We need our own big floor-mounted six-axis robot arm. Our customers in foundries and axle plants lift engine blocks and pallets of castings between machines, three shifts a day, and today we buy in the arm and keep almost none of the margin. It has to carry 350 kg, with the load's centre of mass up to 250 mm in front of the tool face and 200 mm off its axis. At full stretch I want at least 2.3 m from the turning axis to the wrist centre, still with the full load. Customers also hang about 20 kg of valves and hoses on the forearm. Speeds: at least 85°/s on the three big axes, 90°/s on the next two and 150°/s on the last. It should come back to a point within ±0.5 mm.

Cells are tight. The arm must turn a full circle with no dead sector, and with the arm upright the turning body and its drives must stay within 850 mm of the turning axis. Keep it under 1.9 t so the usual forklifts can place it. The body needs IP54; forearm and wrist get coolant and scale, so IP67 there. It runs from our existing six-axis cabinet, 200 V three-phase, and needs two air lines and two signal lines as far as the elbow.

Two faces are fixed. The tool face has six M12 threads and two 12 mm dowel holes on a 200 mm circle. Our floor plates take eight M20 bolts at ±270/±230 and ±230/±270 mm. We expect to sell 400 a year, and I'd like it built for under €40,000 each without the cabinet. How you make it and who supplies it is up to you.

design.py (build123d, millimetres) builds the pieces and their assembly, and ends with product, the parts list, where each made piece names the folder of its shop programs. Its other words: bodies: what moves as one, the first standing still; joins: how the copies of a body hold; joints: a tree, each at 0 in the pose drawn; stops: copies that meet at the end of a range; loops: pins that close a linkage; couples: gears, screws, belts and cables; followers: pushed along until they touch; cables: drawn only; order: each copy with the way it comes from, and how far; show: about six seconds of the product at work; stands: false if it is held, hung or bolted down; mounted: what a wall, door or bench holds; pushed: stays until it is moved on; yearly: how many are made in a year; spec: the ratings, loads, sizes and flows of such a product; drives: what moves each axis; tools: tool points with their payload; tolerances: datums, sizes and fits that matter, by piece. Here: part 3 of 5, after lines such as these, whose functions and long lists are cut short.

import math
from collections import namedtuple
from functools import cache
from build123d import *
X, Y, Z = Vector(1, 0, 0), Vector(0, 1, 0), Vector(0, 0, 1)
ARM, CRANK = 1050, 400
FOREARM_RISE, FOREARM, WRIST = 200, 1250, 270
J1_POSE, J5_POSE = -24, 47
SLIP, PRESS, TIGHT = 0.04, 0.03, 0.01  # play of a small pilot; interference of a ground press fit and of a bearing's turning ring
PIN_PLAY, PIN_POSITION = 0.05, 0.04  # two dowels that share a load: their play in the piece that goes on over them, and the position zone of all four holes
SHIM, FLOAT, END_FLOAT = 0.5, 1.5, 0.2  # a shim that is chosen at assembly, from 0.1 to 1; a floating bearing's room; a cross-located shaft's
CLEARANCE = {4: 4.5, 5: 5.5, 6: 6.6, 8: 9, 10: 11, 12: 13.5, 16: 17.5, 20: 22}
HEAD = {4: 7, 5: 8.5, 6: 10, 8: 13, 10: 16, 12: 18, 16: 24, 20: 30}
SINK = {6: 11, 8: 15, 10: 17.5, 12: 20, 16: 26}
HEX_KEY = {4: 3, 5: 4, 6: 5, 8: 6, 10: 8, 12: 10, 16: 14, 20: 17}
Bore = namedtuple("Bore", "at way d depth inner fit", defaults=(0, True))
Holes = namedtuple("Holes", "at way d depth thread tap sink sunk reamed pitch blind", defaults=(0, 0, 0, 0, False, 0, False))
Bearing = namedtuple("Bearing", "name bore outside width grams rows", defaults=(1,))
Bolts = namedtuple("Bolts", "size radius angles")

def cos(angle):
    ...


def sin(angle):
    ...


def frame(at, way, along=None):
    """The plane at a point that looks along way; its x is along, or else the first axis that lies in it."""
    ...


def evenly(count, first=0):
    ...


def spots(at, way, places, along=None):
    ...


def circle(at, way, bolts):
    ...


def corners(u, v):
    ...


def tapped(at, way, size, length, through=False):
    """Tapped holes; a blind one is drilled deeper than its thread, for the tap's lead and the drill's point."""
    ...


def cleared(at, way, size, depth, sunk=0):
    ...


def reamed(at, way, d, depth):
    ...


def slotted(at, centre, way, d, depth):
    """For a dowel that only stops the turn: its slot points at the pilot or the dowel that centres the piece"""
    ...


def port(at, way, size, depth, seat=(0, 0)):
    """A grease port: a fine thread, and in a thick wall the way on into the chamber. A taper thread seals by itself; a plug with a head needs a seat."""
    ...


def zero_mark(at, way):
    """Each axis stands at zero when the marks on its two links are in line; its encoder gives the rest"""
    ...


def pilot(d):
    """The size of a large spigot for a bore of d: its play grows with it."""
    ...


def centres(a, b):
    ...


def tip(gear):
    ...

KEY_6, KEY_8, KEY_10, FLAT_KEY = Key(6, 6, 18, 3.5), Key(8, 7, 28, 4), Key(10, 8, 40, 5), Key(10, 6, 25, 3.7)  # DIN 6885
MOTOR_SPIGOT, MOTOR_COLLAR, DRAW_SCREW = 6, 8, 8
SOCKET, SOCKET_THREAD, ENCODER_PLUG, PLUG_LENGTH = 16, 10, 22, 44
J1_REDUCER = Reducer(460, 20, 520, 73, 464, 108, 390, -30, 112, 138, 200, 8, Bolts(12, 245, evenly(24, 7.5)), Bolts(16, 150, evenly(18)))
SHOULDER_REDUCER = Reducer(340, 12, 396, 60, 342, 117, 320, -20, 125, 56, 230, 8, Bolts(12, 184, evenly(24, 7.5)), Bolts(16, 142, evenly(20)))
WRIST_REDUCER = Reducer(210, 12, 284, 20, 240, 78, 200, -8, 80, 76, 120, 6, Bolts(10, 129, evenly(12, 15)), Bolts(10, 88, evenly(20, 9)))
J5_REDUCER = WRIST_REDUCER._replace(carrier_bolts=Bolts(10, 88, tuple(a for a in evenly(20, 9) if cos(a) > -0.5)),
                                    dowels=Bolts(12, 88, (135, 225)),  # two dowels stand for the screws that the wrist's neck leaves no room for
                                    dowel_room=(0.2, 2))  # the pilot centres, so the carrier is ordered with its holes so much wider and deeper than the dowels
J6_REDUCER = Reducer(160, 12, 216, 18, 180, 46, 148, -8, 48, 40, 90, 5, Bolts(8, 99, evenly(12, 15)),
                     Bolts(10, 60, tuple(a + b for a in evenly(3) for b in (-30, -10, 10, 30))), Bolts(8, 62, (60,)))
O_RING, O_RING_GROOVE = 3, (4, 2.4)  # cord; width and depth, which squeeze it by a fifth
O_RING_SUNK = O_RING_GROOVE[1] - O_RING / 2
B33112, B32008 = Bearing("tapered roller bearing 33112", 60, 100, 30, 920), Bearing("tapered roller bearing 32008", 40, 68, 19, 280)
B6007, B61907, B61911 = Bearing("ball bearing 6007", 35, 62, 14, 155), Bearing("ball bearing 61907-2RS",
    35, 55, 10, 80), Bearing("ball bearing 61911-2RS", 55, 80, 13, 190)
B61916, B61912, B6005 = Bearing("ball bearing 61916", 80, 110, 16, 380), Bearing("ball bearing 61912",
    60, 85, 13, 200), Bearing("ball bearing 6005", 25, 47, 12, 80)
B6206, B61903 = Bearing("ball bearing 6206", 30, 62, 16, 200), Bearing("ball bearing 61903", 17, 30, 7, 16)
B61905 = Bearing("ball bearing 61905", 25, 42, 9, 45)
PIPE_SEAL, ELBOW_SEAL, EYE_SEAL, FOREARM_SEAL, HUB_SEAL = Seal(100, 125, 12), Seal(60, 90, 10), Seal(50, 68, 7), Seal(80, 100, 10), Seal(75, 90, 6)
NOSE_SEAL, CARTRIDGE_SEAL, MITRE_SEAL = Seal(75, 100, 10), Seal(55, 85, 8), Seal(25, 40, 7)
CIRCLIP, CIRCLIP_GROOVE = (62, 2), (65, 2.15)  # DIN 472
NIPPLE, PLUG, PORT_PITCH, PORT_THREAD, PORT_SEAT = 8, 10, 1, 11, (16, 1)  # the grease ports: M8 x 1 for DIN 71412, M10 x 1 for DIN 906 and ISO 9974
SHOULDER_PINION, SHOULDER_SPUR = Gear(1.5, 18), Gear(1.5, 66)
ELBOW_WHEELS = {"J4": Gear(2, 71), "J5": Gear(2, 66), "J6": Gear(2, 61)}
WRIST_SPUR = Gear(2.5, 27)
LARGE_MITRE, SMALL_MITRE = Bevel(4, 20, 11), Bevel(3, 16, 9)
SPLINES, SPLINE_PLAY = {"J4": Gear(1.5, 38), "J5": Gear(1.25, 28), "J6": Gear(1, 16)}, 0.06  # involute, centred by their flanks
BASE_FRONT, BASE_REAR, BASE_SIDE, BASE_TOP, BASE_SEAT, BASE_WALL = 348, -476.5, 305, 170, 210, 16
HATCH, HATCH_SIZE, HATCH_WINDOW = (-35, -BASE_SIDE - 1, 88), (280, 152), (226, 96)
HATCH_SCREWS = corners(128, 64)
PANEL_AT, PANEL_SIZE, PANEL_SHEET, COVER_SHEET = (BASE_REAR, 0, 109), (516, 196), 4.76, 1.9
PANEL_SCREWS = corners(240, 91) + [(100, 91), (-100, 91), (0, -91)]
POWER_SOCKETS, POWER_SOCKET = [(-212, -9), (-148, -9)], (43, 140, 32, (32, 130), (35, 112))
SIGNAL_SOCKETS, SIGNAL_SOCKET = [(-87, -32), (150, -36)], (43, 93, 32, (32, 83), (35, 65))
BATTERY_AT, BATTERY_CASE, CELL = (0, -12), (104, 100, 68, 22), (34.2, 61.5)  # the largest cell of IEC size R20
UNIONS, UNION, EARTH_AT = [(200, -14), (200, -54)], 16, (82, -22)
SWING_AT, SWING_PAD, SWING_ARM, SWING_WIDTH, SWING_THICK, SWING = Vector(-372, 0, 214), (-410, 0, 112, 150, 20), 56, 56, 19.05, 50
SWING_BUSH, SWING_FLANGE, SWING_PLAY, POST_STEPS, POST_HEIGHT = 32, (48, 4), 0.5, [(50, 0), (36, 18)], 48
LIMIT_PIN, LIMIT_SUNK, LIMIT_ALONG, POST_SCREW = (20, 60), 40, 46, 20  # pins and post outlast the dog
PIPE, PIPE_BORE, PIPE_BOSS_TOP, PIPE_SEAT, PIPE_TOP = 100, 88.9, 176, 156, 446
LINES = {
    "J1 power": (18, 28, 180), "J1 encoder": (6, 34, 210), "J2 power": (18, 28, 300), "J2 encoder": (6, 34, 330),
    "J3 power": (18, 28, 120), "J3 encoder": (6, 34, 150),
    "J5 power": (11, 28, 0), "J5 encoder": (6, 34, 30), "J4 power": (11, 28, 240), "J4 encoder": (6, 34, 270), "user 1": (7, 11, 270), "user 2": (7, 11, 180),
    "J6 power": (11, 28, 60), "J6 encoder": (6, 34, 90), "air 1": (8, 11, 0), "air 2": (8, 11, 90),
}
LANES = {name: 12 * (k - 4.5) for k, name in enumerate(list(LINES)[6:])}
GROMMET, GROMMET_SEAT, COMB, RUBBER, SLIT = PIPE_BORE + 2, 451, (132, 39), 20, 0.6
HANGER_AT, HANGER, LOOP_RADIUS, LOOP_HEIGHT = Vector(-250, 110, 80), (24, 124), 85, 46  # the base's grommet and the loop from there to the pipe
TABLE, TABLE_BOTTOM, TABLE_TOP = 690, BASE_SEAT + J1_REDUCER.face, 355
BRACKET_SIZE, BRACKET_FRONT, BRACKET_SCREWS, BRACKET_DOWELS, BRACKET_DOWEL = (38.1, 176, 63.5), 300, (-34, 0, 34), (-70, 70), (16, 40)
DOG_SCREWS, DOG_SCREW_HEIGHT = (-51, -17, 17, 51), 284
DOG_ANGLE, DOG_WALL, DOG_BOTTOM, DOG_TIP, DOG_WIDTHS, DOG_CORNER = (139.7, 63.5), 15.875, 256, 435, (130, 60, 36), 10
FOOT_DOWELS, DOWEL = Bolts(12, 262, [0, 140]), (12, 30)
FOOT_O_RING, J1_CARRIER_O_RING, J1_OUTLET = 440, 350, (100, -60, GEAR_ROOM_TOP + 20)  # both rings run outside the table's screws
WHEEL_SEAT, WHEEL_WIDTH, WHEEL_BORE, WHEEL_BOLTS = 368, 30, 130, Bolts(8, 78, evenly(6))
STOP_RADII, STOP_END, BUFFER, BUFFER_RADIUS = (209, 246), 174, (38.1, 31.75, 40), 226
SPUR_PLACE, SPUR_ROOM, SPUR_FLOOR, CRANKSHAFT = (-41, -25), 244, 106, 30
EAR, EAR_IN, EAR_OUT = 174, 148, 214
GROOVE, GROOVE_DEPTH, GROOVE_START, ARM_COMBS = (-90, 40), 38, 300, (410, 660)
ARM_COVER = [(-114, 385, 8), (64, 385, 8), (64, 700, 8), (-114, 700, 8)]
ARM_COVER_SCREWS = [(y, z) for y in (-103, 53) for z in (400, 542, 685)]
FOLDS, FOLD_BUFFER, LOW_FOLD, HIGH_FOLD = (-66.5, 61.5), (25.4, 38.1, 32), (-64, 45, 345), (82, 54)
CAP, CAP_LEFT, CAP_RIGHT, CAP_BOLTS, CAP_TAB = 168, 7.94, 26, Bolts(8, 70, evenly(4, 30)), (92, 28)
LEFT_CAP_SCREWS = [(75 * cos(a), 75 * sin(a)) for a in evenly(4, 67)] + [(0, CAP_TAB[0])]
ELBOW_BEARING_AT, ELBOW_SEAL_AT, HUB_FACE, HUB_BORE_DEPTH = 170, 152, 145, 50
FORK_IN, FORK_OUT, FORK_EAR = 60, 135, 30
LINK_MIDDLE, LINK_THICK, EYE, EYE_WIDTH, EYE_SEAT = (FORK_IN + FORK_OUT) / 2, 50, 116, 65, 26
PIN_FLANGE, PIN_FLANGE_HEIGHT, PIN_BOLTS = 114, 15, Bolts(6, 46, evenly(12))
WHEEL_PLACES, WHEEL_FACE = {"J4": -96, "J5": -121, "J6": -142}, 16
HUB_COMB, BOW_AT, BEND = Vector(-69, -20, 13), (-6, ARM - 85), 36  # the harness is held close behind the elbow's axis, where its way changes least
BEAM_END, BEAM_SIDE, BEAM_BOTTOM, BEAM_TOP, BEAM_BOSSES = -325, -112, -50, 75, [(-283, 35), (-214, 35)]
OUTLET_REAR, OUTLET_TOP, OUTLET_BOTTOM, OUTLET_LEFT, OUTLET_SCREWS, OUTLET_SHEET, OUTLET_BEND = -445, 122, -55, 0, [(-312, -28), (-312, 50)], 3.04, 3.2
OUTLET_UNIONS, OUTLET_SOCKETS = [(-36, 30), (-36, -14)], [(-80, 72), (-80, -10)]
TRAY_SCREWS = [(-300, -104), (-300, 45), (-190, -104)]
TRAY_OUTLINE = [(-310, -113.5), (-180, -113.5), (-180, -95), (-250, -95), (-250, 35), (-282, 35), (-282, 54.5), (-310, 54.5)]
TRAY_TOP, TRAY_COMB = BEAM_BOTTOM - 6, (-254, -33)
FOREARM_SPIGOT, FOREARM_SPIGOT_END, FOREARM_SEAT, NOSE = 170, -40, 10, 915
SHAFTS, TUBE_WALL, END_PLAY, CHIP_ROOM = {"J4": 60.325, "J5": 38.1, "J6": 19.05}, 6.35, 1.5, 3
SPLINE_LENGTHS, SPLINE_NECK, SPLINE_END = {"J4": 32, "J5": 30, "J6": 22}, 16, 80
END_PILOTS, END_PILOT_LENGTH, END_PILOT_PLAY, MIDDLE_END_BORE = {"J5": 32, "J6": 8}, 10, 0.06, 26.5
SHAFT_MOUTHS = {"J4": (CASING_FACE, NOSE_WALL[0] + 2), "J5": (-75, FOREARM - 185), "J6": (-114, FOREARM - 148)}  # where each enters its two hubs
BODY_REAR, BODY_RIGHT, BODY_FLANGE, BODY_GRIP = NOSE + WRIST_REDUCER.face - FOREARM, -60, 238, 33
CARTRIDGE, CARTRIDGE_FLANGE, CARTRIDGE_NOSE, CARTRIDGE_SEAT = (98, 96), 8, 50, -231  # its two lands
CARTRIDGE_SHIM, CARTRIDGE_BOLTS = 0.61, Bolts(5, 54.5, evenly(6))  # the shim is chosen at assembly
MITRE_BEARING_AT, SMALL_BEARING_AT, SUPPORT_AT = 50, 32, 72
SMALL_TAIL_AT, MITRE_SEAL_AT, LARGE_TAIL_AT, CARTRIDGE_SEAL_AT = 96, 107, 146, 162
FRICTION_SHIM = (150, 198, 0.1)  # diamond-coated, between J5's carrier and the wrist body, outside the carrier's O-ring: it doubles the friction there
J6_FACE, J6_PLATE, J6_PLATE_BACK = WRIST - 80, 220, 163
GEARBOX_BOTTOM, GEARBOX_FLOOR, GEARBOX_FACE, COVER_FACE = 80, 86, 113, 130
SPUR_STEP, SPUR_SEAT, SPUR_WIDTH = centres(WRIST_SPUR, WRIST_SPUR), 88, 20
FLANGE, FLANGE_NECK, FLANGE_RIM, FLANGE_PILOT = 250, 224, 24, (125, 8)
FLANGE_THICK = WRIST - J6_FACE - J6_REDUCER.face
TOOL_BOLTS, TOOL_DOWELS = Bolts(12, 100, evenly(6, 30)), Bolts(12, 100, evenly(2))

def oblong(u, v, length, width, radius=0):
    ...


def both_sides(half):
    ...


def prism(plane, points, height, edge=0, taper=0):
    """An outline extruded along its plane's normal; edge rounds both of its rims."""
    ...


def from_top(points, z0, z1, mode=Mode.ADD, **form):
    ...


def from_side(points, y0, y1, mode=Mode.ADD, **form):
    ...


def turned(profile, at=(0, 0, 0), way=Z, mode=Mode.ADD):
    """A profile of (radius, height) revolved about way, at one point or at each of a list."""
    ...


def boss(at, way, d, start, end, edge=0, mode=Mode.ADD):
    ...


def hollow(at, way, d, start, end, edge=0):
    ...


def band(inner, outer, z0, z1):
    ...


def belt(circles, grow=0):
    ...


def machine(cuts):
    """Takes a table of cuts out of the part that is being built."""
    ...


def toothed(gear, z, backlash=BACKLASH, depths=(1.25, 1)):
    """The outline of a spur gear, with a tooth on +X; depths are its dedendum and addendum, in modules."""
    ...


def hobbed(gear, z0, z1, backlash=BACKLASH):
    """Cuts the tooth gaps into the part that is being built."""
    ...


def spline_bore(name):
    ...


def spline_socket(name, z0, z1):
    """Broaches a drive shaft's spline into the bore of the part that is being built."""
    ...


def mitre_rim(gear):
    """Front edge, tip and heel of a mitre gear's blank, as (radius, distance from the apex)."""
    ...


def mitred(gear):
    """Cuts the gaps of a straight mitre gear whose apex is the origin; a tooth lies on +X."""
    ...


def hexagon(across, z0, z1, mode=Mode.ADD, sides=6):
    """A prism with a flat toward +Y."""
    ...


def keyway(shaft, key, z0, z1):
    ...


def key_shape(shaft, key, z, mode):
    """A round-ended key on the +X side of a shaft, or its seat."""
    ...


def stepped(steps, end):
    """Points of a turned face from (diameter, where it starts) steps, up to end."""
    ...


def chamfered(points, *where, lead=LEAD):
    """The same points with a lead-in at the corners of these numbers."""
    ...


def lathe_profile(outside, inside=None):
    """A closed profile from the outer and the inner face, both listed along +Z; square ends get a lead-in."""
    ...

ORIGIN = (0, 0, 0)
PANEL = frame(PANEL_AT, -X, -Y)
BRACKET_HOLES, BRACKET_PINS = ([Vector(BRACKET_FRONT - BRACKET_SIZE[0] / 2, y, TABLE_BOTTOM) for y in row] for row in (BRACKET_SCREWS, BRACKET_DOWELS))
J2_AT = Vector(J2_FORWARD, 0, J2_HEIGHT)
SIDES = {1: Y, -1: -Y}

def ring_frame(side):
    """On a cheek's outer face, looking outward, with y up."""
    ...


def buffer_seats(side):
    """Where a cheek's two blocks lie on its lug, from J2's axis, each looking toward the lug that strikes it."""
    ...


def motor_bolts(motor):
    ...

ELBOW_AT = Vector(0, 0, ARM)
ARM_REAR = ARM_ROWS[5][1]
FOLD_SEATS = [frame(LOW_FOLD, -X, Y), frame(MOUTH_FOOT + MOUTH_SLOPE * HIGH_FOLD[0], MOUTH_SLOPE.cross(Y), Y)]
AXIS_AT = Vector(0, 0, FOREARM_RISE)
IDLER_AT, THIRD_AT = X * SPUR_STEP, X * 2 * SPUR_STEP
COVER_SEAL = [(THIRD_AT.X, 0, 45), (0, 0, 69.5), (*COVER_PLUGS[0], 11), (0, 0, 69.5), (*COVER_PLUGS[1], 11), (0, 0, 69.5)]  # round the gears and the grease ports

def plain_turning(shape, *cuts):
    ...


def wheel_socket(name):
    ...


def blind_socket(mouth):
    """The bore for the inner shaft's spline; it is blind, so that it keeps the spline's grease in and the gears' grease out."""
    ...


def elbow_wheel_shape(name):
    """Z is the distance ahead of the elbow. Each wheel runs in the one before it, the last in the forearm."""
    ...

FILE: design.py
def make_elbow_wheel(name):
    with BuildPart() as wheel:
        turned(lathe_profile(*elbow_wheel_shape(name)))
        hobbed(ELBOW_WHEELS[name], WHEEL_PLACES[name], WHEEL_PLACES[name] + WHEEL_FACE)
        if name == "J6":
            machine([blind_socket(SHAFT_MOUTHS[name][0])])
        spline_socket(*wheel_socket(name))
    return wheel.part


def shaft_tips(name):
    (rear, front), reach = SHAFT_MOUTHS[name], SPLINE_LENGTHS[name] - END_PLAY
    return rear - reach, front + reach


def shaft_span(name):
    return shaft_tips(name)[0] + SPLINE_END, shaft_tips(name)[1] - SPLINE_END


def shaft_bore(name):
    return 0 if name == "J6" else SHAFTS[name] - 2 * TUBE_WALL


def pilot_seats(name):
    return [Holes([Z * z], way, END_PILOTS[name], END_PILOT_LENGTH + 1, blind=True) for z, way in zip(shaft_span(name), (-Z, Z)) if name in END_PILOTS]


def make_drive_shaft(name):
    with BuildPart() as shaft:
        turned(band(shaft_bore(name), SHAFTS[name], *shaft_span(name)))
        for seat in pilot_seats(name):  # in the tube, the cone that the drill leaves leads the bush in
            turned([(0, -seat.depth - 0.3 * seat.d), (seat.d / 2, -seat.depth), (seat.d / 2, 0), (0, 0)], seat.at, seat.way, Mode.SUBTRACT)
    return shaft.part


def spline_end_shape(name):
    """Z starts at the tip, whose cone leads the teeth into their hub."""
    gear, length = SPLINES[name], SPLINE_LENGTHS[name]
    neck = tip(gear) - 4.6 * gear.module
    outside = [(neck / 2, 0)] + stepped([(tip(gear), 3 * gear.module), (neck, length), (SHAFTS[name], length + SPLINE_NECK)], SPLINE_END)
    if name in END_PILOTS:
        outside += stepped([(END_PILOTS[name] - END_PILOT_PLAY, SPLINE_END)], SPLINE_END + END_PILOT_LENGTH)
    bore = MIDDLE_END_BORE if name == "J5" else shaft_bore(name)
    return (outside, stepped([(bore, 0)], outside[-1][1])) if bore else (outside,)


@cache
def make_spline_end(name):
    with BuildPart() as end:
        turned(lathe_profile(*spline_end_shape(name)))
        hobbed(SPLINES[name], 0, SPLINE_LENGTHS[name], SPLINE_PLAY)
    return end.part


# A bush halfway along the inner shaft carries it in the middle one, which lifts its first whirl speed from 1,520 rpm to over 3,000; it turns at 2,040.
# The bush is soaked in oil and lubricates itself, with 13 N at up to 5 m/s; the middle shaft is cut from honed cylinder tube, H8 and Ra 0.4 inside.
BUSH_LENGTH, BUSH_PLAY, BUSH_GLUE_GAP = 30, 0.15, 0.06
BUSH_SHAPE = stepped([(shaft_bore("J5") - BUSH_PLAY, 0)], BUSH_LENGTH), stepped([(SHAFTS["J6"] + BUSH_GLUE_GAP, 0)], BUSH_LENGTH)


def make_shaft_bush():
    return plain_turning(BUSH_SHAPE)


# An elbow pin's head draws its cone in against the cup, whose shoulder is the ear's own, as far as the shim under the pin lets it. Two threads take a puller.
ELBOW_BEARING_END, ELBOW_SCREW_SEAT, ELBOW_PIN_FOOT, ELBOW_PIN_TOP = ELBOW_BEARING_AT + B33112.width, 165, HUB_FACE - HUB_BORE_DEPTH + SHIM, EAR_OUT - 3
ELBOW_PIN_SHAPE = (stepped([(B33112.bore + PRESS, ELBOW_PIN_FOOT), (72, ELBOW_BEARING_END)], ELBOW_PIN_TOP),
                   stepped([(CLEARANCE[16], ELBOW_PIN_FOOT), (SINK[16], ELBOW_SCREW_SEAT)], ELBOW_PIN_TOP))
PULLER_HOLES = tapped(circle(Z * ELBOW_PIN_TOP, Z, Bolts(10, 22, evenly(2))), Z, 10, 18)
RIGHT_CAP_SHAPE = (stepped([(EAR - 2, 0)], CAP_RIGHT),)
RIGHT_CAP_SCREWS = cleared(circle((0, 0, CAP_RIGHT), Z, CAP_BOLTS), Z, 8, CAP_RIGHT, 12)
# A link pin's shoulder bears on one cone. A sleeve slides in through the far ear onto the other, and a screw draws it up to the shim on the pin's end.
EYE_BEARING_AT, FORK_WIDTH, LINK_PIN_END = EYE_WIDTH / 2 - EYE_SEAT, FORK_OUT - FORK_IN + 2 * FORK_EAR, -116
CONE_FACES = [s * (EYE_BEARING_AT + B32008.width) - FORK_WIDTH / 2 for s in (1, -1)]
LINK_PIN_SHAPE = (stepped([(B32008.bore - SLIP / 2, LINK_PIN_END), (EYE_SEAL.bore - SLIP / 2, CONE_FACES[0]), (PIN_FLANGE, 0)], PIN_FLANGE_HEIGHT),)
LINK_PIN_SCREWS = cleared(circle((0, 0, PIN_FLANGE_HEIGHT), Z, PIN_BOLTS), Z, 6, PIN_FLANGE_HEIGHT, 5)
LINK_PIN_THREAD, SLEEVE_SCREW_SEAT = tapped([Z * LINK_PIN_END], -Z, 12, 28), 12.5 - FORK_WIDTH
LINK_SLEEVE_SHAPE = (stepped([(EYE_SEAL.bore - SLIP / 2, -FORK_WIDTH)], CONE_FACES[1]),
                     stepped([(SINK[12], -FORK_WIDTH), (CLEARANCE[12], SLEEVE_SCREW_SEAT), (B32008.bore, LINK_PIN_END - SHIM)], CONE_FACES[1]))
CARTRIDGE_BACK = CARTRIDGE_SEAT - CARTRIDGE_SHIM - CARTRIDGE_FLANGE
CARTRIDGE_SHAPE = (stepped([(WRIST_REDUCER.pilot - 0.4, CARTRIDGE_BACK), (CARTRIDGE[0] - PRESS, CARTRIDGE_BACK + CARTRIDGE_FLANGE),
                            (CARTRIDGE[1] - PRESS, CARTRIDGE_SEAT + 32)], -CARTRIDGE_NOSE),
                   stepped([(HUB_SEAL.outside, CARTRIDGE_BACK), (CARTRIDGE_SEAL.outside, CARTRIDGE_BACK + HUB_SEAL.width), (B61911.outside, -CARTRIDGE_SEAL_AT),
                            (73.025, END_FLOAT - LARGE_TAIL_AT), (B61912.outside, -CARTRIDGE_NOSE - B61912.width)], -CARTRIDGE_NOSE))
CARTRIDGE_SCREWS = cleared(circle(Z * CARTRIDGE_BACK, Z, CARTRIDGE_BOLTS), -Z, 5, CARTRIDGE_FLANGE)
FLANGE_SHAPE = (stepped([(J6_REDUCER.pilot - SLIP, 1 - J6_REDUCER.pilot_height), (FLANGE_NECK, 0), (FLANGE, FLANGE_THICK - FLANGE_RIM)], FLANGE_THICK),)
FLANGE_SCREWS = cleared(circle((0, 0, FLANGE_THICK), Z, J6_REDUCER.carrier_bolts), Z, 10, FLANGE_THICK + 1, 19)
FLANGE_PORT = port(Z * (FLANGE_THICK - FLANGE_PILOT[1]), Z, PLUG, FLANGE_THICK - FLANGE_PILOT[1] + J6_REDUCER.pilot_height - 1, PORT_SEAT)
FLANGE_DOWEL = (J6_REDUCER.dowels.size, 20)
FLANGE_CUTS = [Bore(Z * FLANGE_THICK, Z, *FLANGE_PILOT), FLANGE_SCREWS, tapped(circle((0, 0, FLANGE_THICK), Z, TOOL_BOLTS), Z, 12, 20),
               reamed(circle((0, 0, FLANGE_THICK), Z, TOOL_DOWELS), Z, TOOL_DOWELS.size, 12), *FLANGE_PORT,
               slotted(*circle(ORIGIN, Z, J6_REDUCER.dowels), ORIGIN, -Z, FLANGE_DOWEL[0], FLANGE_DOWEL[1] / 2 + 1)]
FLANGE_JIG = [zero_mark((0, FLANGE / 2, FLANGE_THICK - FLANGE_RIM / 2), Y)]


@cache
def make_elbow_pin():
    return plain_turning(ELBOW_PIN_SHAPE, PULLER_HOLES)


def make_right_elbow_cap():
    return plain_turning(RIGHT_CAP_SHAPE, RIGHT_CAP_SCREWS)


@cache
def make_link_pin():
    return plain_turning(LINK_PIN_SHAPE, LINK_PIN_SCREWS, LINK_PIN_THREAD)


@cache
def make_link_sleeve():
    return plain_turning(LINK_SLEEVE_SHAPE)


def make_bevel_cartridge():
    return plain_turning(CARTRIDGE_SHAPE, CARTRIDGE_SCREWS)


def make_tool_flange():
    return plain_turning(FLANGE_SHAPE, *FLANGE_CUTS, *FLANGE_JIG)


# The wrist's bevels have straight teeth, which a three-axis mill can cut
# Z runs back from the apex. Each of the six has a shim of its own, which sets its distance from there.
LARGE_RIM, SMALL_RIM = mitre_rim(LARGE_MITRE), mitre_rim(SMALL_MITRE)
LARGE_END, SMALL_END, SPUR_SHAFT, SPUR_KEY_AT = 100, 58, 20, SPUR_SEAT + SPUR_WIDTH / 2 + 1
LARGE_BORE, LARGE_FLOOR, SMALL_HEXAGON, SMALL_FLOOR = 35, 64, 17.6, 33
LARGE_MITRE_SHAPE = (LARGE_RIM + stepped([(60, LARGE_RIM[2][1])], LARGE_END), stepped([(30, LARGE_RIM[0][1]), (LARGE_BORE, LARGE_FLOOR)], LARGE_END))
SMALL_MITRE_SHAPE = (SMALL_RIM + stepped([(33, SMALL_RIM[2][1])], SMALL_END), stepped([(6, SMALL_RIM[0][1]), (SMALL_HEXAGON, SMALL_FLOOR - CHIP_ROOM)], SMALL_END))
# The two in the neck run one in the other, each on two bearings far apart, and are sealed ahead of their splines.
NECK_SOCKETS = {name: (name, FOREARM - SHAFT_MOUTHS[name][1] - SPLINE_LENGTHS[name], FOREARM - SHAFT_MOUTHS[name][1]) for name in ("J5", "J6")}
OUTER_NECK_SHAPE = (LARGE_RIM + [(LARGE_RIM[2][0], MITRE_BEARING_AT)]
                    + stepped([(B61912.bore + TIGHT, MITRE_BEARING_AT), (B61912.bore - 0.5, MITRE_BEARING_AT + B61912.width + 1),
                               (B61911.bore + TIGHT, LARGE_TAIL_AT)], NECK_SOCKETS["J5"][2]),
                    stepped([(B6005.outside + SLIP, LARGE_RIM[0][1]), (B61905.outside + 0.5, SMALL_BEARING_AT + B6005.width), (B61905.outside - TIGHT, SMALL_TAIL_AT - 2),
                             (MITRE_SEAL.outside - PRESS, SMALL_TAIL_AT + B61905.width), (30, MITRE_SEAL_AT + MITRE_SEAL.width),
                             (spline_bore("J5"), NECK_SOCKETS["J5"][1] - CHIP_ROOM)], NECK_SOCKETS["J5"][2]))
INNER_NECK_SHAPE = (SMALL_RIM + stepped([(33, SMALL_RIM[2][1]), (B6005.bore + TIGHT, SMALL_BEARING_AT - SHIM),
                                         (B6005.bore - SLIP / 2, SMALL_BEARING_AT + B6005.width + 1)], NECK_SOCKETS["J6"][2]),)
SPUR_END = [(SPUR_SHAFT + PRESS, SPUR_SEAT), (B61903.bore + TIGHT, GEARBOX_FACE)], GEARBOX_FACE + B61903.width
# A spur takes up to 22 kN to press on. The idler's is pressed on the bench. A mitre shaft is in its housing by then, so a stud in its end
# draws the spur on, and the end bearing after it, against a sleeve: the force stays in the shaft
DRAW_THREAD = tapped([Z * SPUR_END[1]], Z, DRAW_SCREW, 16)
MITRE_SHAFT_SHAPE = (SMALL_RIM + [(SMALL_RIM[2][0], MITRE_BEARING_AT - SHIM)] + stepped([(B6206.bore + TIGHT, MITRE_BEARING_AT - SHIM),
    (28, MITRE_BEARING_AT + B6206.width + 2), *SPUR_END[0]], SPUR_END[1]),)
IDLER_SHAFT_SHAPE = (stepped([(B61903.bore + TIGHT, GEARBOX_FLOOR - B61903.width), (23, GEARBOX_FLOOR), *SPUR_END[0]], SPUR_END[1]),)
WRIST_SPUR_SHAPE = stepped([(tip(WRIST_SPUR), SPUR_SEAT)], SPUR_SEAT + SPUR_WIDTH), stepped([(SPUR_SHAFT, SPUR_SEAT)], SPUR_SEAT + SPUR_WIDTH)
LARGE_KEYWAY, SMALL_SOCKET = (LARGE_BORE, FLAT_KEY, LARGE_FLOOR + CHIP_ROOM, LARGE_END), (SMALL_HEXAGON, SMALL_FLOOR, SMALL_END)
SPUR_KEYWAY = SPUR_SHAFT, KEY_6, SPUR_SEAT, SPUR_SEAT + SPUR_WIDTH


def make_large_mitre():
    with BuildPart() as gear:
        turned(lathe_profile(*LARGE_MITRE_SHAPE))
        mitred(LARGE_MITRE)
        keyway(*LARGE_KEYWAY)
    return gear.part


def make_small_mitre():
    with BuildPart() as gear:
        turned(lathe_profile(*SMALL_MITRE_SHAPE))
        mitred(SMALL_MITRE)
        hexagon(*SMALL_SOCKET, Mode.SUBTRACT)
    return gear.part


def make_outer_neck_mitre():
    with BuildPart() as gear:
        turned(lathe_profile(*OUTER_NECK_SHAPE))
        mitred(LARGE_MITRE)
        spline_socket(*NECK_SOCKETS["J5"])
    return gear.part


def make_inner_neck_mitre():
    with BuildPart() as gear:
        turned(lathe_profile(*INNER_NECK_SHAPE))
        mitred(SMALL_MITRE)
        machine([blind_socket(NECK_SOCKETS["J6"][2])])
        spline_socket(*NECK_SOCKETS["J6"])
    return gear.part


@cache
def make_mitre_shaft():
    with BuildPart() as shaft:
        turned(lathe_profile(*MITRE_SHAFT_SHAPE))
        mitred(SMALL_MITRE)
        key_shape(SPUR_SHAFT, KEY_6, SPUR_KEY_AT, Mode.SUBTRACT)
        machine([DRAW_THREAD])
    return shaft.part


def make_idler_shaft():
    with BuildPart() as shaft:
        turned(lathe_profile(*IDLER_SHAFT_SHAPE))
        key_shape(SPUR_SHAFT, KEY_6, SPUR_KEY_AT, Mode.SUBTRACT)
    return shaft.part


@cache
def make_wrist_spur():
    with BuildPart() as gear:
        turned(lathe_profile(*WRIST_SPUR_SHAPE))
        hobbed(WRIST_SPUR, SPUR_SEAT, SPUR_SEAT + SPUR_WIDTH)
        keyway(*SPUR_KEYWAY)
    return gear.part


# ================================================================ the stop dog and sheet pieces
BRACKET_BOTTOM = TABLE_BOTTOM - BRACKET_SIZE[2]
BRACKET_CUTS = [cleared([p - Z * BRACKET_SIZE[2] for p in BRACKET_HOLES], -Z, 12, BRACKET_SIZE[2]),
                tapped([Vector(BRACKET_FRONT, y, DOG_SCREW_HEIGHT) for y in DOG_SCREWS], X, 12, 24)]
BRACKET_BORES = [Bore(at, Z, BRACKET_DOWEL[0] + PIN_PLAY, BRACKET_DOWEL[1] / 2 + 2) for at in BRACKET_PINS]


def bracket_blank():
    return prism(Plane.XY.offset(BRACKET_BOTTOM), oblong(BRACKET_FRONT - BRACKET_SIZE[0] / 2, 0, *BRACKET_SIZE[:2]), BRACKET_SIZE[2])


def make_dog_bracket():
    with BuildPart() as bracket:
        add(bracket_blank())
        machine(BRACKET_BORES + BRACKET_CUTS)
    return bracket.part


DOG_CUTS = [cleared([Vector(BRACKET_FRONT + DOG_WALL, y, DOG_SCREW_HEIGHT) for y in DOG_SCREWS], X, 12, DOG_WALL)]
DOG_TONGUE = both_sides([(BRACKET_FRONT + 36, DOG_WIDTHS[0] / 2), (BRACKET_FRONT + 46, DOG_WIDTHS[1] / 2, DOG_CORNER),
                         (BRACKET_FRONT + 96, DOG_WIDTHS[2] / 2, DOG_CORNER), (DOG_TIP, DOG_WIDTHS[2] / 2)])


def dog_blank():
    (long, high), wall = DOG_ANGLE, DOG_WALL
    return prism(frame((BRACKET_FRONT, DOG_WIDTHS[0] / 2, DOG_BOTTOM), -Y), [(0, 0), (long, 0), (long, wall), (wall, wall), (wall, high), (0, high)], DOG_WIDTHS[0])


def make_stop_dog():
    half = DOG_WIDTHS[0] / 2
    with BuildPart() as dog:
        add(dog_blank())
        from_top([(BRACKET_FRONT, half), *DOG_TONGUE, (BRACKET_FRONT, -half)], DOG_BOTTOM, TABLE_BOTTOM, Mode.INTERSECT)
        machine(DOG_CUTS)
    return dog.part


def bent(plane, legs, thickness, radius, width):
    """An angle of sheet with its outer corner at the plane's origin and legs along its x and y."""
    return prism(plane, [(0, 0, radius + thickness), (legs[0], 0), (legs[0], thickness),
                         (thickness, thickness, radius), (thickness, legs[1]), (0, legs[1])], width)


# A plate: its outline, windows and round holes (u, v, diameter), and what is drilled afterwards.
Plate = namedtuple("Plate", "thickness outline windows holes cuts", defaults=([], [], []))


def socket_screws(places, size):
    return [(u + a, v + b) for u, v in places for a, b in corners(size[3][0] / 2, size[3][1] / 2)]


def screw_holes(places, size):
    return [(u, v, CLEARANCE[size]) for u, v in places]


SOCKET_SCREWS = socket_screws(POWER_SOCKETS, POWER_SOCKET) + socket_screws(SIGNAL_SOCKETS, SIGNAL_SOCKET)
BATTERY_SCREWS = [(BATTERY_AT[0] + s * 46, BATTERY_AT[1]) for s in (1, -1)]

# The panel and the hatch are bedded on their milled faces in a flange sealant
PANEL_PLATE = Plate(
    PANEL_SHEET, oblong(0, 0, *PANEL_SIZE, 6),
    [oblong(*at, *size[4], 3) for places, size in ((POWER_SOCKETS, POWER_SOCKET), (SIGNAL_SOCKETS, SIGNAL_SOCKET))
     for at in places] + [oblong(*BATTERY_AT, 78, 78, 16)],
    screw_holes(PANEL_SCREWS, 6) + [(*at, UNION + 0.5) for at in UNIONS],
    [tapped(spots(Z * PANEL_SHEET, Z, SOCKET_SCREWS + BATTERY_SCREWS), Z, 4, PANEL_SHEET, through=True),
     tapped(spots(Z * PANEL_SHEET, Z, [EARTH_AT]), Z, 6, PANEL_SHEET, through=True)])
HATCH_PLATE = Plate(COVER_SHEET, oblong(0, 0, *HATCH_SIZE, 8), holes=screw_holes(HATCH_SCREWS, 6))
ARM_COVER_PLATE = Plate(COVER_SHEET, [(-y, z, r) for y, z, r in ARM_COVER], holes=screw_holes([(-y, z) for y, z in ARM_COVER_SCREWS], 6))
# The tray's gap lets the harness by as the elbow opens, and the fold buffer as it closes
TRAY_PLATE = Plate(COVER_SHEET, [(x, -y, 6) for x, y in TRAY_OUTLINE], holes=screw_holes([(x, -y) for x, y in TRAY_SCREWS], 6))
SWING_PLATE = Plate(SWING_THICK, oblong(-SWING_ARM / 2, 0, SWING_ARM + SWING_WIDTH, SWING_WIDTH, SWING_WIDTH / 2 - 4), holes=[(0, 0, SWING_BUSH + SWING_PLAY)],
                    cuts=[tapped([Vector(-SWING_ARM, 0, SWING_THICK)], Z, POST_SCREW, SWING_THICK, through=True)])


def flat_piece(plate):
    with BuildPart() as piece:
        from_top(plate.outline, 0, plate.thickness)
        for window in plate.windows:
            from_top(window, 0, plate.thickness, Mode.SUBTRACT)
        for u, v, d in plate.holes:
            hollow((u, v, 0), Z, d, 0, plate.thickness)
        machine(plate.cuts)
    return piece.part


def make_connector_panel():
    return flat_piece(PANEL_PLATE)


def make_base_hatch():
    return flat_piece(HATCH_PLATE)


def make_arm_cover():
    return flat_piece(ARM_COVER_PLATE)


def make_cable_tray():
    return flat_piece(TRAY_PLATE)


def make_stop_lever():
    return flat_piece(SWING_PLATE)


def buffer_screw(size):
    return cleared([Z * size[2]], Z, 6, size[2], size[2] - 10)


def buffer_blank(size):
    return prism(Plane.XY, oblong(0, 0, *size[:2]), size[2])


@cache
def make_buffer(size=BUFFER):
    with BuildPart() as buffer:
        add(buffer_blank(size))
        machine([buffer_screw(size)])
    return buffer.part


def make_fold_buffer():
    return make_buffer(FOLD_BUFFER)


def make_cartridge_shim():
    with BuildPart() as shim:
        turned(band(CARTRIDGE[0] + 0.6, WRIST_REDUCER.pilot - 0.6, 0, CARTRIDGE_SHIM))
        hollow(circle(ORIGIN, Z, CARTRIDGE_BOLTS), Z, CLEARANCE[5], 0, CARTRIDGE_SHIM)
    return shim.part


def in_pipe(line):
    _, radius, angle = LINES[line]
    return radius * cos(angle), radius * sin(angle)


# Grommets and combs are slit, so that a line with its plugs can be laid in; pushed into their seats, the slits close and grip it.
# Each comb is bonded to its cover, and comes off the lines with it
@cache
def make_pipe_grommet():
    with BuildPart() as grommet:
        with BuildSketch():
            Circle(GROMMET / 2)
            for line, (d, _, angle) in LINES.items():
                with Locations(in_pipe(line)):
                    Circle(d / 2, mode=Mode.SUBTRACT)
                    Rectangle(GROMMET, SLIT, angle, (Align.MIN, Align.CENTER), Mode.SUBTRACT)
        extrude(amount=RUBBER)
    return grommet.part


@cache
def make_harness_comb():
    with BuildPart() as comb:
        with BuildSketch():
            RectangleRounded(*COMB, 3)
            for line, lane in LANES.items():
                with Locations((lane, 0)):
                    Circle(LINES[line][0] / 2, mode=Mode.SUBTRACT)
                    Rectangle(SLIT, COMB[1], align=(Align.CENTER, Align.MIN), mode=Mode.SUBTRACT)
        extrude(amount=RUBBER)
    return comb.part


LEFT_CAP_HOLES = screw_holes(LEFT_CAP_SCREWS, 6)


def make_left_elbow_cap():
    with BuildPart() as cap:
        with BuildSketch():
            Circle(CAP / 2)
            with Locations((0, CAP_TAB[0] / 2)):
                SlotCenterToCenter(CAP_TAB[0], CAP_TAB[1], rotation=90)
            with Locations(*[hole[:2] for hole in LEFT_CAP_HOLES]):
                Circle(CLEARANCE[6] / 2, mode=Mode.SUBTRACT)
        extrude(amount=CAP_LEFT)
    return cap.part


OUTLET_SIDE, OUTLET_FRONT, OUTLET_GAP, OUTLET_SOCKET = BEAM_SIDE - OUTLET_SHEET, BEAM_END + 22, 7, 20
OUTLET_SPAN = OUTLET_REAR + OUTLET_GAP, BEAM_END - 4


def make_outlet_box():
    depth, turn = OUTLET_LEFT - OUTLET_SIDE, OUTLET_BEND + OUTLET_SHEET
    low, high, length = OUTLET_BOTTOM + OUTLET_GAP, OUTLET_TOP - OUTLET_GAP, OUTLET_SPAN[1] - OUTLET_SPAN[0]
    with BuildPart() as box:
        from_side([(OUTLET_REAR + OUTLET_GAP, low), (OUTLET_FRONT, low), (OUTLET_FRONT, high), (OUTLET_REAR + OUTLET_GAP, high)], OUTLET_SIDE, BEAM_SIDE)
        add(bent(frame((OUTLET_REAR, OUTLET_SIDE, low), Z, X), (turn + 10, depth), OUTLET_SHEET, OUTLET_BEND, high - low))
        add(bent(frame((OUTLET_SPAN[0], OUTLET_SIDE, OUTLET_BOTTOM), X, Y), (depth, turn + 10), OUTLET_SHEET, OUTLET_BEND, length))
        add(bent(frame((OUTLET_SPAN[1], OUTLET_SIDE, OUTLET_TOP), -X, Y), (depth, turn + 10), OUTLET_SHEET, OUTLET_BEND, length))
        hollow([(x, BEAM_SIDE, z) for x, z in OUTLET_SCREWS], -Y, CLEARANCE[6], 0, OUTLET_SHEET)
        for places, d in ((OUTLET_UNIONS, UNION), (OUTLET_SOCKETS, OUTLET_SOCKET)):
            hollow([(OUTLET_REAR, y, z) for y, z in places], X, d + 0.5, 0, OUTLET_SHEET)
    return box.part


# ================================================================ bought parts
@cache
def make_screw(size, length):
    with BuildPart() as screw:
        turned([(0, -length), (size / 2 - 0.6, -length), (size / 2, 0.6 - length), (size / 2, 0), (HEAD[size] / 2, 0),
                (HEAD[size] / 2, 0.9 * size), (0.44 * HEAD[size], size), (0, size)])
        hexagon(HEX_KEY[size], 0.45 * size, size, Mode.SUBTRACT)
    return screw.part


@cache
def make_dowel(d, length):
    with BuildPart() as dowel:
        turned([(0, 0), (0.4 * d, 0), (d / 2, d / 10), (d / 2, length - d / 10), (0.4 * d, length), (0, length)])
    return dowel.part


@cache
def make_key(key):
    with BuildPart() as piece:
        key_shape(2 * key.sunk, key, 0, Mode.ADD)
    return piece.part


@cache
def make_nut(size):
    across, height = {6: (10, 5.2), 16: (24, 8), 20: (30, 10)}[size]
    with BuildPart() as nut:
        hexagon(across, 0, height)
        hollow(ORIGIN, Z, size, 0, height)
    return nut.part


LUG_THICK, LUG_END_AT = 1, Vector(24, 0, 3.5)


def make_earth_lug():
    with BuildPart() as lug:
        from_top(oblong(5, 0, 21, 11, 5), 0, LUG_THICK)
        boss(Z * LUG_END_AT.Z, X, 2 * LUG_END_AT.Z - 0.4, 12, LUG_END_AT.X)
        hollow(ORIGIN, Z, 6.5, 0, LUG_THICK)
    return lug.part


def ball_row(bearing, play=0.0):
    """Each row of a bearing's balls or rollers as one ring; tapered rollers have their large end toward +Z, and a second row leans the other way."""
    middle, depth, width = (bearing.bore + bearing.outside) / 4, (bearing.outside - bearing.bore) / 2, bearing.width / bearing.rows
    with BuildPart() as row:
        for z, lean in [(width / 2, 8), (3 * width / 2, -8)][:bearing.rows]:
            if "roller" in bearing.name:
                long, thick = 0.36 * width + play, 0.24 * depth + play
                turned([(middle + u * cos(lean) + v * sin(lean), z - u * sin(lean) + v * cos(lean)) for u, v in corners(thick, long)])
            else:
                with Locations((0, 0, z)):
                    Torus(middle, min(0.29 * depth, 0.4 * width) + play)
    return row.part


@cache
def make_inner_ring(bearing):
    with BuildPart() as ring:
        turned(chamfered(band(bearing.bore, bearing.bore + 0.32 * (bearing.outside - bearing.bore), 0, bearing.width), 0, 3, lead=0.5))
        add(ball_row(bearing, 0.04), mode=Mode.SUBTRACT)
    return ring.part


@cache
def make_outer_ring(bearing, with_balls=True):
    with BuildPart() as ring:
        turned(chamfered(band(bearing.outside - 0.3 * (bearing.outside - bearing.bore), bearing.outside, 0, bearing.width), 1, 2, lead=0.5))
        add(ball_row(bearing) if with_balls else ball_row(bearing, 0.04), mode=Mode.ADD if with_balls else Mode.SUBTRACT)
    return ring.part


@cache
def make_ball_set(bearing):
    return ball_row(bearing)


@cache
def make_oil_seal(seal):
    """Its open side is +Z: it holds back grease on that side, and lets it by from the other."""
    a, b, w = seal.bore / 2, seal.outside / 2, seal.width
    with BuildPart() as ring:
        turned([(a + 1, 0), (b, 0), (b, w), (b - 2, w), (b - 2, 1.5), (a + 2.5, 1.5), (a + 2.5, 0.8 * w), (a, 0.8 * w), (a, 0.5 * w)])
    return ring.part


@cache
def make_o_ring(bore):
    with BuildPart() as ring:
        Torus((bore + O_RING) / 2, O_RING / 2)
    return ring.part


def make_cover_o_ring():
    path = belt(COVER_SEAL)
    with BuildPart() as ring:
        with BuildSketch(Plane(path @ 0, z_dir=path % 0)):
            Circle(O_RING / 2)
        sweep(path=path)
    return ring.part


WASHER = (13, 24, 2.5)


@cache
def make_washer():
    with BuildPart() as washer:
        turned(band(*WASHER[:2], 0, WASHER[2]))
    return washer.part


@cache
def make_circlip():
    with BuildPart() as clip:
        with BuildSketch():
            Circle(CIRCLIP_GROOVE[0] / 2)
            with Locations((1.2, 0)):
                Circle(CIRCLIP_GROOVE[0] / 2 - 4.3, mode=Mode.SUBTRACT)
            eyes = [(27.5 * cos(a), 27.5 * sin(a)) for a in (-20, 20)]
            with Locations(*eyes):
                Circle(3.3)
                Circle(1.25, mode=Mode.SUBTRACT)
            with Locations((CIRCLIP[0] / 2, 0)):
                Rectangle(16, 13.5, mode=Mode.SUBTRACT)
        extrude(amount=CIRCLIP[1])
    return clip.part


EYE_SHIM, ELBOW_SHIM, WHEEL_SHIM, NECK_SHIM, CROSS_SHIM, J6_SHIM = (28, 40), (48, 60), (35, 45), (25, 35), (30, 42), (22, 30)


@cache
def make_shim(bore, outside):
    with BuildPart() as shim:
        turned(band(bore + 0.1, outside - 0.2, 0, SHIM))
    return shim.part


def make_friction_shim():
    with BuildPart() as shim:
        turned(band(*FRICTION_SHIM[:2], 0, FRICTION_SHIM[2]))
        hollow(circle(ORIGIN, Z, J5_REDUCER.carrier_bolts), Z, CLEARANCE[10], 0, FRICTION_SHIM[2])
        hollow(circle(ORIGIN, Z, J5_REDUCER.dowels), Z, DOWEL[0] + 1, 0, FRICTION_SHIM[2])
    return shim.part


@cache
def make_grease_nipple():
    with BuildPart() as nipple:
        turned([(1, -8), (NIPPLE / 2, -8), (NIPPLE / 2, 1), (2.4, 6), (2.4, 8), (3.25, 10), (2.2, 13), (1, 13)])
        hexagon(10, 0, 4)
    return nipple.part


@cache
def make_grease_plug():
    with BuildPart() as plug:
        turned(stepped([(PLUG, -8), (PLUG + 4, 0)], 3) + [(0, 3), (0, -8)])
        hexagon(5, -2, 3, Mode.SUBTRACT)
    return plug.part


@cache
def make_taper_plug():
    with BuildPart() as plug:
        turned(lathe_profile(stepped([(PLUG, -8)], 0)))
        hexagon(5, -4, 0, Mode.SUBTRACT)
    return plug.part


# A servo motor: Z runs from its face along the shaft, and its sockets look to -Y.
def motor_bearing(motor):
    return Bearing("", motor.shaft, 2 * motor.shaft + 2, motor.shaft / 2, 0)


def motor_places(motor):
    """Where the front and rear bearing, the brake, the power socket and the encoder's socket lie."""
    return -4 - motor.shaft / 2, 50 - motor.body, 4 - motor.body, 26 - motor.body, -(motor.body + motor.cap + 12) / 2


@cache
def make_motor_stator(motor):
    front, rear, brake, socket, _ = motor_places(motor)
    bearing, half = motor_bearing(motor), motor.square / 2
    with BuildPart() as stator:
        from_top(oblong(0, 0, motor.square, motor.square, 0.09 * motor.square), -motor.flange, 0)
        hexagon(motor.square - 1, -motor.body, -motor.flange, sides=8)
        boss(ORIGIN, Z, pilot(motor.spigot), 0, MOTOR_SPIGOT)
        boss((0, 0, socket), -Y, motor.plug - 10, half - 2, half + SOCKET)
        boss((0, 0, socket), -Y, motor.plug, half - 2, half + SOCKET - SOCKET_THREAD)
        room = [(0.8 * motor.square, -motor.body), (motor.shaft + 4, rear - 4), (bearing.outside, rear), (0.56 * motor.square, rear + bearing.width),
                (bearing.outside, front), (motor.shaft + 4, front + bearing.width)]
        turned([(0, -motor.body), *stepped(room, MOTOR_SPIGOT), (0, MOTOR_SPIGOT)], mode=Mode.SUBTRACT)
        machine([cleared(circle(ORIGIN, Z, motor_bolts(motor)), Z, motor.screw, motor.flange)])
    return stator.part


@cache
def make_motor_rotor(motor):
    front, rear, *_ = motor_places(motor)
    width, shoulder = motor_bearing(motor).width, motor.shaft + 8
    with BuildPart() as rotor:
        steps = [(12, 4 - motor.cap + 10), (motor.shaft - SLIP, -motor.body), (shoulder, rear + width + SLIP),
                 (0.56 * motor.square - 2, rear + width + 8), (shoulder, front - 8), (motor.shaft - SLIP, front - SLIP)]
        turned(lathe_profile(stepped(steps, motor.shaft_length)))
        key_shape(motor.shaft, motor.key, MOTOR_COLLAR + 6 + motor.key.length / 2, Mode.ADD)
        machine([tapped([Z * motor.shaft_length], Z, DRAW_SCREW, 24)])
    return rotor.part


@cache
def make_motor_bearing(motor):
    bearing = motor_bearing(motor)
    with BuildPart() as ring:
        turned(chamfered(band(bearing.bore, bearing.outside - SLIP, SLIP, bearing.width - SLIP), 0, 1, 2, 3))
    return ring.part


@cache
def make_motor_brake(motor):
    _, rear, brake, *_ = motor_places(motor)
    with BuildPart() as unit:
        turned(band(motor.shaft + 1, 0.8 * motor.square, brake, rear - 4))
        turned(band(0.7 * motor.square, 0.8 * motor.square, brake + 8, brake + 14), mode=Mode.SUBTRACT)
    return unit.part


@cache
def make_motor_encoder(motor):
    with BuildPart() as unit:
        turned(band(13, 64, 8 - motor.cap, -motor.body - 3))
    return unit.part


@cache
def make_motor_cap(motor):
    *_, socket = motor_places(motor)
    with BuildPart() as cap:
        hexagon(motor.square - 1, -motor.body - 12, -motor.body, sides=8)
        from_top(oblong(0, 0, 84, 84, 30), -motor.cap, -motor.body - 4, edge=3)
        boss((0, 0, socket), -Y, ENCODER_PLUG - 8, 38, 42 + SOCKET_THREAD)
        boss([(36 * u, 36 * v, 0) for u, v in corners(1, 1)], Z, 12, -motor.body - 20, -motor.body - 10, 1)
        hollow(ORIGIN, Z, 64, 8 - motor.cap, -motor.body)
    return cap.part


def plug_end(motor):
    """Where the cable leaves the power plug, toward the motor's face."""
    return Vector(0, -motor.square / 2 - SOCKET - PLUG_LENGTH + motor.plug / 2, motor_places(motor)[3] + PLUG_LENGTH)


@cache
def make_power_plug(motor):
    end, z = plug_end(motor), motor_places(motor)[3]
    start = motor.square / 2 + SOCKET - SOCKET_THREAD
    with BuildPart() as plug:
        turned([(0, start), (motor.plug / 2, start), (motor.plug / 2, start + 18), (motor.plug / 2 - 3, start + 20),
                (motor.plug / 2 - 3, motor.square / 2 + SOCKET + PLUG_LENGTH, 8), (0, motor.square / 2 + SOCKET + PLUG_LENGTH)], (0, 0, z), -Y)
        boss((0, end.Y, z), Z, motor.plug - 12, 0, PLUG_LENGTH, 2)
        hollow((0, 0, z), -Y, motor.plug - 10, start, start + SOCKET_THREAD)
    return plug.part


@cache
def make_encoder_plug():
    with BuildPart() as plug:
        turned([(0, SOCKET_THREAD), (ENCODER_PLUG / 2 - 4, SOCKET_THREAD), (ENCODER_PLUG / 2 - 4, 0), (ENCODER_PLUG / 2, 0),
                (ENCODER_PLUG / 2, 22), (7, 30), (6, PLUG_LENGTH), (0, PLUG_LENGTH)])
    return plug.part


# A cycloidal reducer: Z runs from the case's mounting face toward the carrier's face. Discs and pins are drawn as one ring in the case, or left out
DISC_BORE, DISC_PLACE = 2 * centres(SHOULDER_PINION, SHOULDER_SPUR) + CRANKSHAFT + 15, (26, 60)


def main_bearings(unit):
    """Bore, width and the two places of the angular-contact bearings between case and carrier."""
    width = round(unit.body_height / 6)
    return unit.bore - 2 * width, width, (0, unit.body_height - 2.6 * width)


def o_rings(unit):
    """Bore and height of the O-rings on the case's spigot and in the carrier's face."""
    inside_bolts = round(unit.pilot / 2 + unit.carrier_bolts.radius - unit.carrier_bolts.size / 2 - O_RING)
    return (round(unit.spigot - 2 * O_RING_SUNK - O_RING), -unit.spigot_height / 2), (J1_CARRIER_O_RING if unit is J1_REDUCER else inside_bolts,
        unit.face - O_RING_SUNK)


def carrier_holes(unit):
    return tapped(circle(Z * unit.face, Z, unit.carrier_bolts), Z, unit.carrier_bolts.size, {16: 28, 10: 19}[unit.carrier_bolts.size])


def case_holes(unit):
    return cleared(circle(Z * unit.flange_height, Z, unit.case_bolts), Z, unit.case_bolts.size, unit.flange_height)


@cache
def make_reducer_case(unit):
    _, width, (first, second) = main_bearings(unit)
    (ring, height), _ = o_rings(unit)
    outside = stepped([(pilot(unit.spigot), -unit.spigot_height), (unit.flange, 0), (pilot(unit.body), unit.flange_height)], unit.body_height)
    inside = stepped([(unit.bore, -unit.spigot_height), (unit.bore - width, first + width), (unit.bore, second)], unit.body_height)
    with BuildPart() as case:
        turned(chamfered(outside + inside[::-1], 0, 2, 3, 5))
        if unit is SHOULDER_REDUCER:
            turned(band(DISC_BORE, unit.bore, *DISC_PLACE))
        if unit is J5_REDUCER:
            turned(band(unit.hollow - 6, unit.bore + 2, -unit.spigot_height, unit.rear - 1))
        turned(band(ring, unit.spigot, height - O_RING_GROOVE[0] / 2, height + O_RING_GROOVE[0] / 2), mode=Mode.SUBTRACT)
        machine([case_holes(unit)])
    return case.part


@cache
def make_reducer_bearing(unit):
    bore, width, _ = main_bearings(unit)
    with BuildPart() as ring:
        turned(chamfered(band(bore + 2 * SLIP, unit.bore, 0, width), 0, 3))
    return ring.part


def crankshaft_places():
    return circle(ORIGIN, Z, Bolts(0, centres(SHOULDER_PINION, SHOULDER_SPUR), evenly(3, 90)))


CRANKSHAFT_STEPS = [(CRANKSHAFT, SPUR_PLACE[0] - 4), (CRANKSHAFT + 12, 28), (CRANKSHAFT, 68)], 110


def input_collar(unit):
    return unit.body_height / 2 - 8, unit.body_height / 2 + 4


@cache
def make_reducer_carrier(unit):
    bore, width, (first, second) = main_bearings(unit)
    _, (ring, _) = o_rings(unit)
    outside = stepped([(unit.bore - 1, unit.rear), (bore, first - SLIP), (unit.bore - 1, second + width + SLIP)], unit.face)
    with BuildPart() as carrier:
        turned(outside + stepped([(unit.hollow, unit.rear)], unit.face)[::-1])
        if unit is J6_REDUCER:
            hollow(ORIGIN, Z, unit.pilot, unit.face - unit.pilot_height, unit.face)
        else:
            turned(chamfered(band(unit.pilot - 24, pilot(unit.pilot), unit.face, unit.face + unit.pilot_height), 2))
        if unit is SHOULDER_REDUCER:
            steps, end = CRANKSHAFT_STEPS
            turned([(0, unit.rear), *stepped([(d + 2 * SLIP, z + s * SLIP) for (d, z), s in zip([(CRANKSHAFT, unit.rear)] + steps[1:], (0, -1, 1))],
                                             unit.face), (0, unit.face)], crankshaft_places(), mode=Mode.SUBTRACT)
            turned(band(DISC_BORE - 12, unit.bore, DISC_PLACE[0] - 1, DISC_PLACE[1] + 1), mode=Mode.SUBTRACT)
        else:
            hollow(ORIGIN, Z, unit.hollow + 14, input_collar(unit)[0] - SLIP, input_collar(unit)[1] + SLIP)
        turned(band(ring + O_RING - O_RING_GROOVE[0], ring + O_RING + O_RING_GROOVE[0], unit.face - O_RING_GROOVE[1], unit.face), mode=Mode.SUBTRACT)
        machine([carrier_holes(unit)])
        if unit.dowels:
            wider, deeper = unit.dowel_room
            hollow(circle(Z * unit.face, Z, unit.dowels), Z, unit.dowels.size + wider, -1.25 * unit.dowels.size - deeper, 0)
    return carrier.part


@cache
def make_reducer_crankshaft():
    steps, end = CRANKSHAFT_STEPS
    with BuildPart() as shaft:
        turned([(0, steps[0][1]), *stepped(steps, end), (0, end)])
        extrude(toothed(SHOULDER_SPUR, SPUR_PLACE[0]), SPUR_PLACE[1] - SPUR_PLACE[0], dir=Z)
    return shaft.part


def input_steps(unit, start):
    low, high = input_collar(unit)
    return [(unit.hollow - 2 * SLIP, start), (unit.hollow + 12, low), (unit.hollow - 2 * SLIP, high)]


J1_INPUT_SEAT = WHEEL_SEAT - BASE_SEAT
J1_INPUT_HOLES = tapped(circle(Z * J1_INPUT_SEAT, Z, WHEEL_BOLTS), Z, 8, 18)


def make_j1_input():
    with BuildPart() as sleeve:
        steps = input_steps(J1_REDUCER, 10) + [(176, J1_INPUT_SEAT - 26), (WHEEL_BORE - SLIP, J1_INPUT_SEAT)]
        turned(stepped(steps, J1_INPUT_SEAT + 12) + stepped([(PIPE + 10, 10)], J1_INPUT_SEAT + 12)[::-1])
        machine([J1_INPUT_HOLES])
    return sleeve.part


def make_j4_input():
    """A hollow shaft that reaches through the seals on both sides of its reducer, so that the reducer's grease doesn't wash out the spline's."""
    unit, mouth, end = WRIST_REDUCER, SHAFT_MOUTHS["J4"][1] - NOSE, FOREARM + CARTRIDGE_SEAT + 4 - NOSE
    floor = mouth + SPLINE_LENGTHS["J4"]
    outside = stepped([(NOSE_SEAL.bore, mouth), *input_steps(unit, unit.rear), (HUB_SEAL.bore, unit.face)], end)
    with BuildPart() as sleeve:
        turned(lathe_profile(outside, stepped([(spline_bore("J4"), mouth), (50, floor + CHIP_ROOM)], end)))
        spline_socket("J4", mouth, floor)
    return sleeve.part


J5_CASE_AT, LARGE_KEY_AT = BODY_RIGHT - FRICTION_SHIM[2] - WRIST_REDUCER.face, (LARGE_FLOOR + LARGE_END) / 2 + 1


def make_j5_input():
    unit, shoulder, end = J5_REDUCER, -LARGE_END - SHIM - J5_CASE_AT, -LARGE_FLOOR - J5_CASE_AT - 1
    with BuildPart() as shaft:
        turned([(0, unit.rear), *stepped([(unit.hollow - 2 * SLIP, unit.rear), (unit.hollow + 12, input_collar(unit)[0])], shoulder),
                *stepped([(LARGE_BORE + PRESS, shoulder)], end), (0, end)])
        turned(band(B61912.bore + 2, unit.hollow + 12, shoulder, input_collar(unit)[1]))
        key_shape(LARGE_BORE, FLAT_KEY, -LARGE_KEY_AT - J5_CASE_AT, Mode.SUBTRACT)
    return shaft.part


def make_j6_input():
    unit, apex = J6_REDUCER, THIRD_AT.X - J6_FACE
    with BuildPart() as shaft:
        turned(lathe_profile(stepped(input_steps(unit, apex + SMALL_END + SHIM), 38)))
        hexagon(SMALL_HEXAGON + PRESS, apex + SMALL_FLOOR + 1, apex + SMALL_END + SHIM)
    return shaft.part


# Electrical fittings: Z looks out of the panel.
POWER_PINS = {5: [(u, 14.7 * k) for u in (-7, 7) for k in (-2.5, -1.5, -0.5, 0.5, 1.5)], 1.6: [(4.4 * k - 11, v) for k in range(6) for v in (34, 39.5)]}
SIGNAL_PINS = {1.6: [(4.4 * k - 11, 6.5 * n) for k in range(6) for n in range(-3, 4)]}


@cache
def make_panel_socket(size):
    width, height, depth, _, window = size
    with BuildPart() as socket:
        from_top(oblong(0, 0, width, height, 4), 0, 4)
        from_top(oblong(0, 0, width - 4, height - 24, 5), 4, depth)
        from_top(oblong(0, 0, window[0] - 1, window[1] - 1, 3), -20, 0)
        from_top(oblong(0, 0, width - 10, height - 30, 3), 12, depth, Mode.SUBTRACT)
        for d, pins in (POWER_PINS if size is POWER_SOCKET else SIGNAL_PINS).items():
            boss([(u, v, 0) for u, v in pins], Z, d, 12, depth - 6)
        hollow([(u, v, 0) for u, v in socket_screws([(0, 0)], size)], Z, CLEARANCE[4], 0, 4)
    return socket.part


CELL_PLACES, BATTERY_FLANGE = corners(CELL[0] / 2 + 1, CELL[0] / 2 + 1), 4


def make_battery_case():
    width, height, depth, _ = BATTERY_CASE
    with BuildPart() as case:
        from_top(oblong(0, 0, width, height, 12), 0, BATTERY_FLANGE)
        from_top(oblong(0, 0, 77, 77, 16), BATTERY_FLANGE - depth, 0)
        hollow([(u, v, 0) for u, v in CELL_PLACES], Z, CELL[0] + 0.4, BATTERY_FLANGE - CELL[1], BATTERY_FLANGE)
        hollow([(u - BATTERY_AT[0], 0, 0) for u, _ in BATTERY_SCREWS], Z, CLEARANCE[4], 0, BATTERY_FLANGE)
    return case.part


def make_battery_lid():
    width, height, _, high = BATTERY_CASE
    with BuildPart() as lid:
        from_top(oblong(0, 0, width, height, 12), BATTERY_FLANGE, BATTERY_FLANGE + high, edge=4)
        machine([cleared([Vector(u - BATTERY_AT[0], 0, BATTERY_FLANGE + high) for u, _ in BATTERY_SCREWS], Z, 4, high)])
    return lid.part


@cache
def make_cell():
    with BuildPart() as cell:
        turned([(0, 0), *stepped([(CELL[0], 0), (9, CELL[1] - 1.5)], CELL[1]), (0, CELL[1])])
    return cell.part


BULKHEAD = 20


@cache
def make_bulkhead(size):
    with BuildPart() as fitting:
        turned(stepped([(size, -BULKHEAD), (size + 2, 7)], 26) + [(size / 2 - 3, 26), (size / 2 - 3, 12), (0, 12), (0, -BULKHEAD)])
        hexagon(1.5 * size, 0, 7)
    return fitting.part


CLIP_REACH = 38


@cache
def make_cable_clip():
    with BuildPart() as clip:
        from_top(oblong(0, 8, 18, 36, 6), 0, 3)
        boss((0, CLIP_REACH, 0), Z, 32, 0, 14, 1)
        hollow((0, CLIP_REACH, 0), Z, 26, 0, 14)
        hollow(ORIGIN, Z, CLEARANCE[8], 0, 3)
    return clip.part


# ================================================================ places
def place(at, way, along=None, turn=0):
    return Location(frame(at, way, along)) * Rot(0, 0, turn)


def up(z):
    return Pos(0, 0, z)


ROBOT = Rot(0, 0, 180)
BASE = ROBOT * Rot(0, 0, -J1_POSE)
SHOULDER = ROBOT * Pos(J2_AT)
ELBOW = SHOULDER * Pos(ELBOW_AT)
FORE = ELBOW * Pos(AXIS_AT)
BODY = FORE * Pos(FOREARM, 0, 0)
TILT = BODY * Rot(0, J5_POSE, 0)
LINK = SHOULDER * Pos(-CRANK, LINK_MIDDLE, 0)
PIVOT = BASE * Pos(SWING_AT)
POST = PIVOT * Pos(-SWING_ARM, 0, SWING_THICK)
ON_PANEL = BASE * Location(PANEL)
ON_HATCH = BASE * place(HATCH, -Y)
ON_ARM = SHOULDER * place((ARM_REAR, 0, 0), -X, -Y)
ON_TRAY = ELBOW * place(Z * TRAY_TOP, -Z)
SHAFT_LINE = FORE * place(ORIGIN, X)
RINGS = {"J2": ROBOT * Location(ring_frame(-1)), "J3": ROBOT * Location(ring_frame(1))}
STOPS = [SHOULDER * Location(seat) for s in SIDES for seat in buffer_seats(s)]
FOLD_STOPS = [SHOULDER * Location(seat) for seat in FOLD_SEATS]
GROMMETS = [BASE * place(HANGER_AT - X * RUBBER / 2, X, Z), ROBOT * up(GROMMET_SEAT)]
COMBS = [*[SHOULDER * place((ARM_REAR + COMB[1] / 2, sum(GROOVE) / 2, z + RUBBER), -Z, Y) for z in ARM_COMBS],
         ELBOW * place((TRAY_COMB[0] - RUBBER, TRAY_COMB[1], TRAY_TOP + COMB[1] / 2), X), ELBOW * place(HUB_COMB + Z * RUBBER / 2, -Z, Y)]
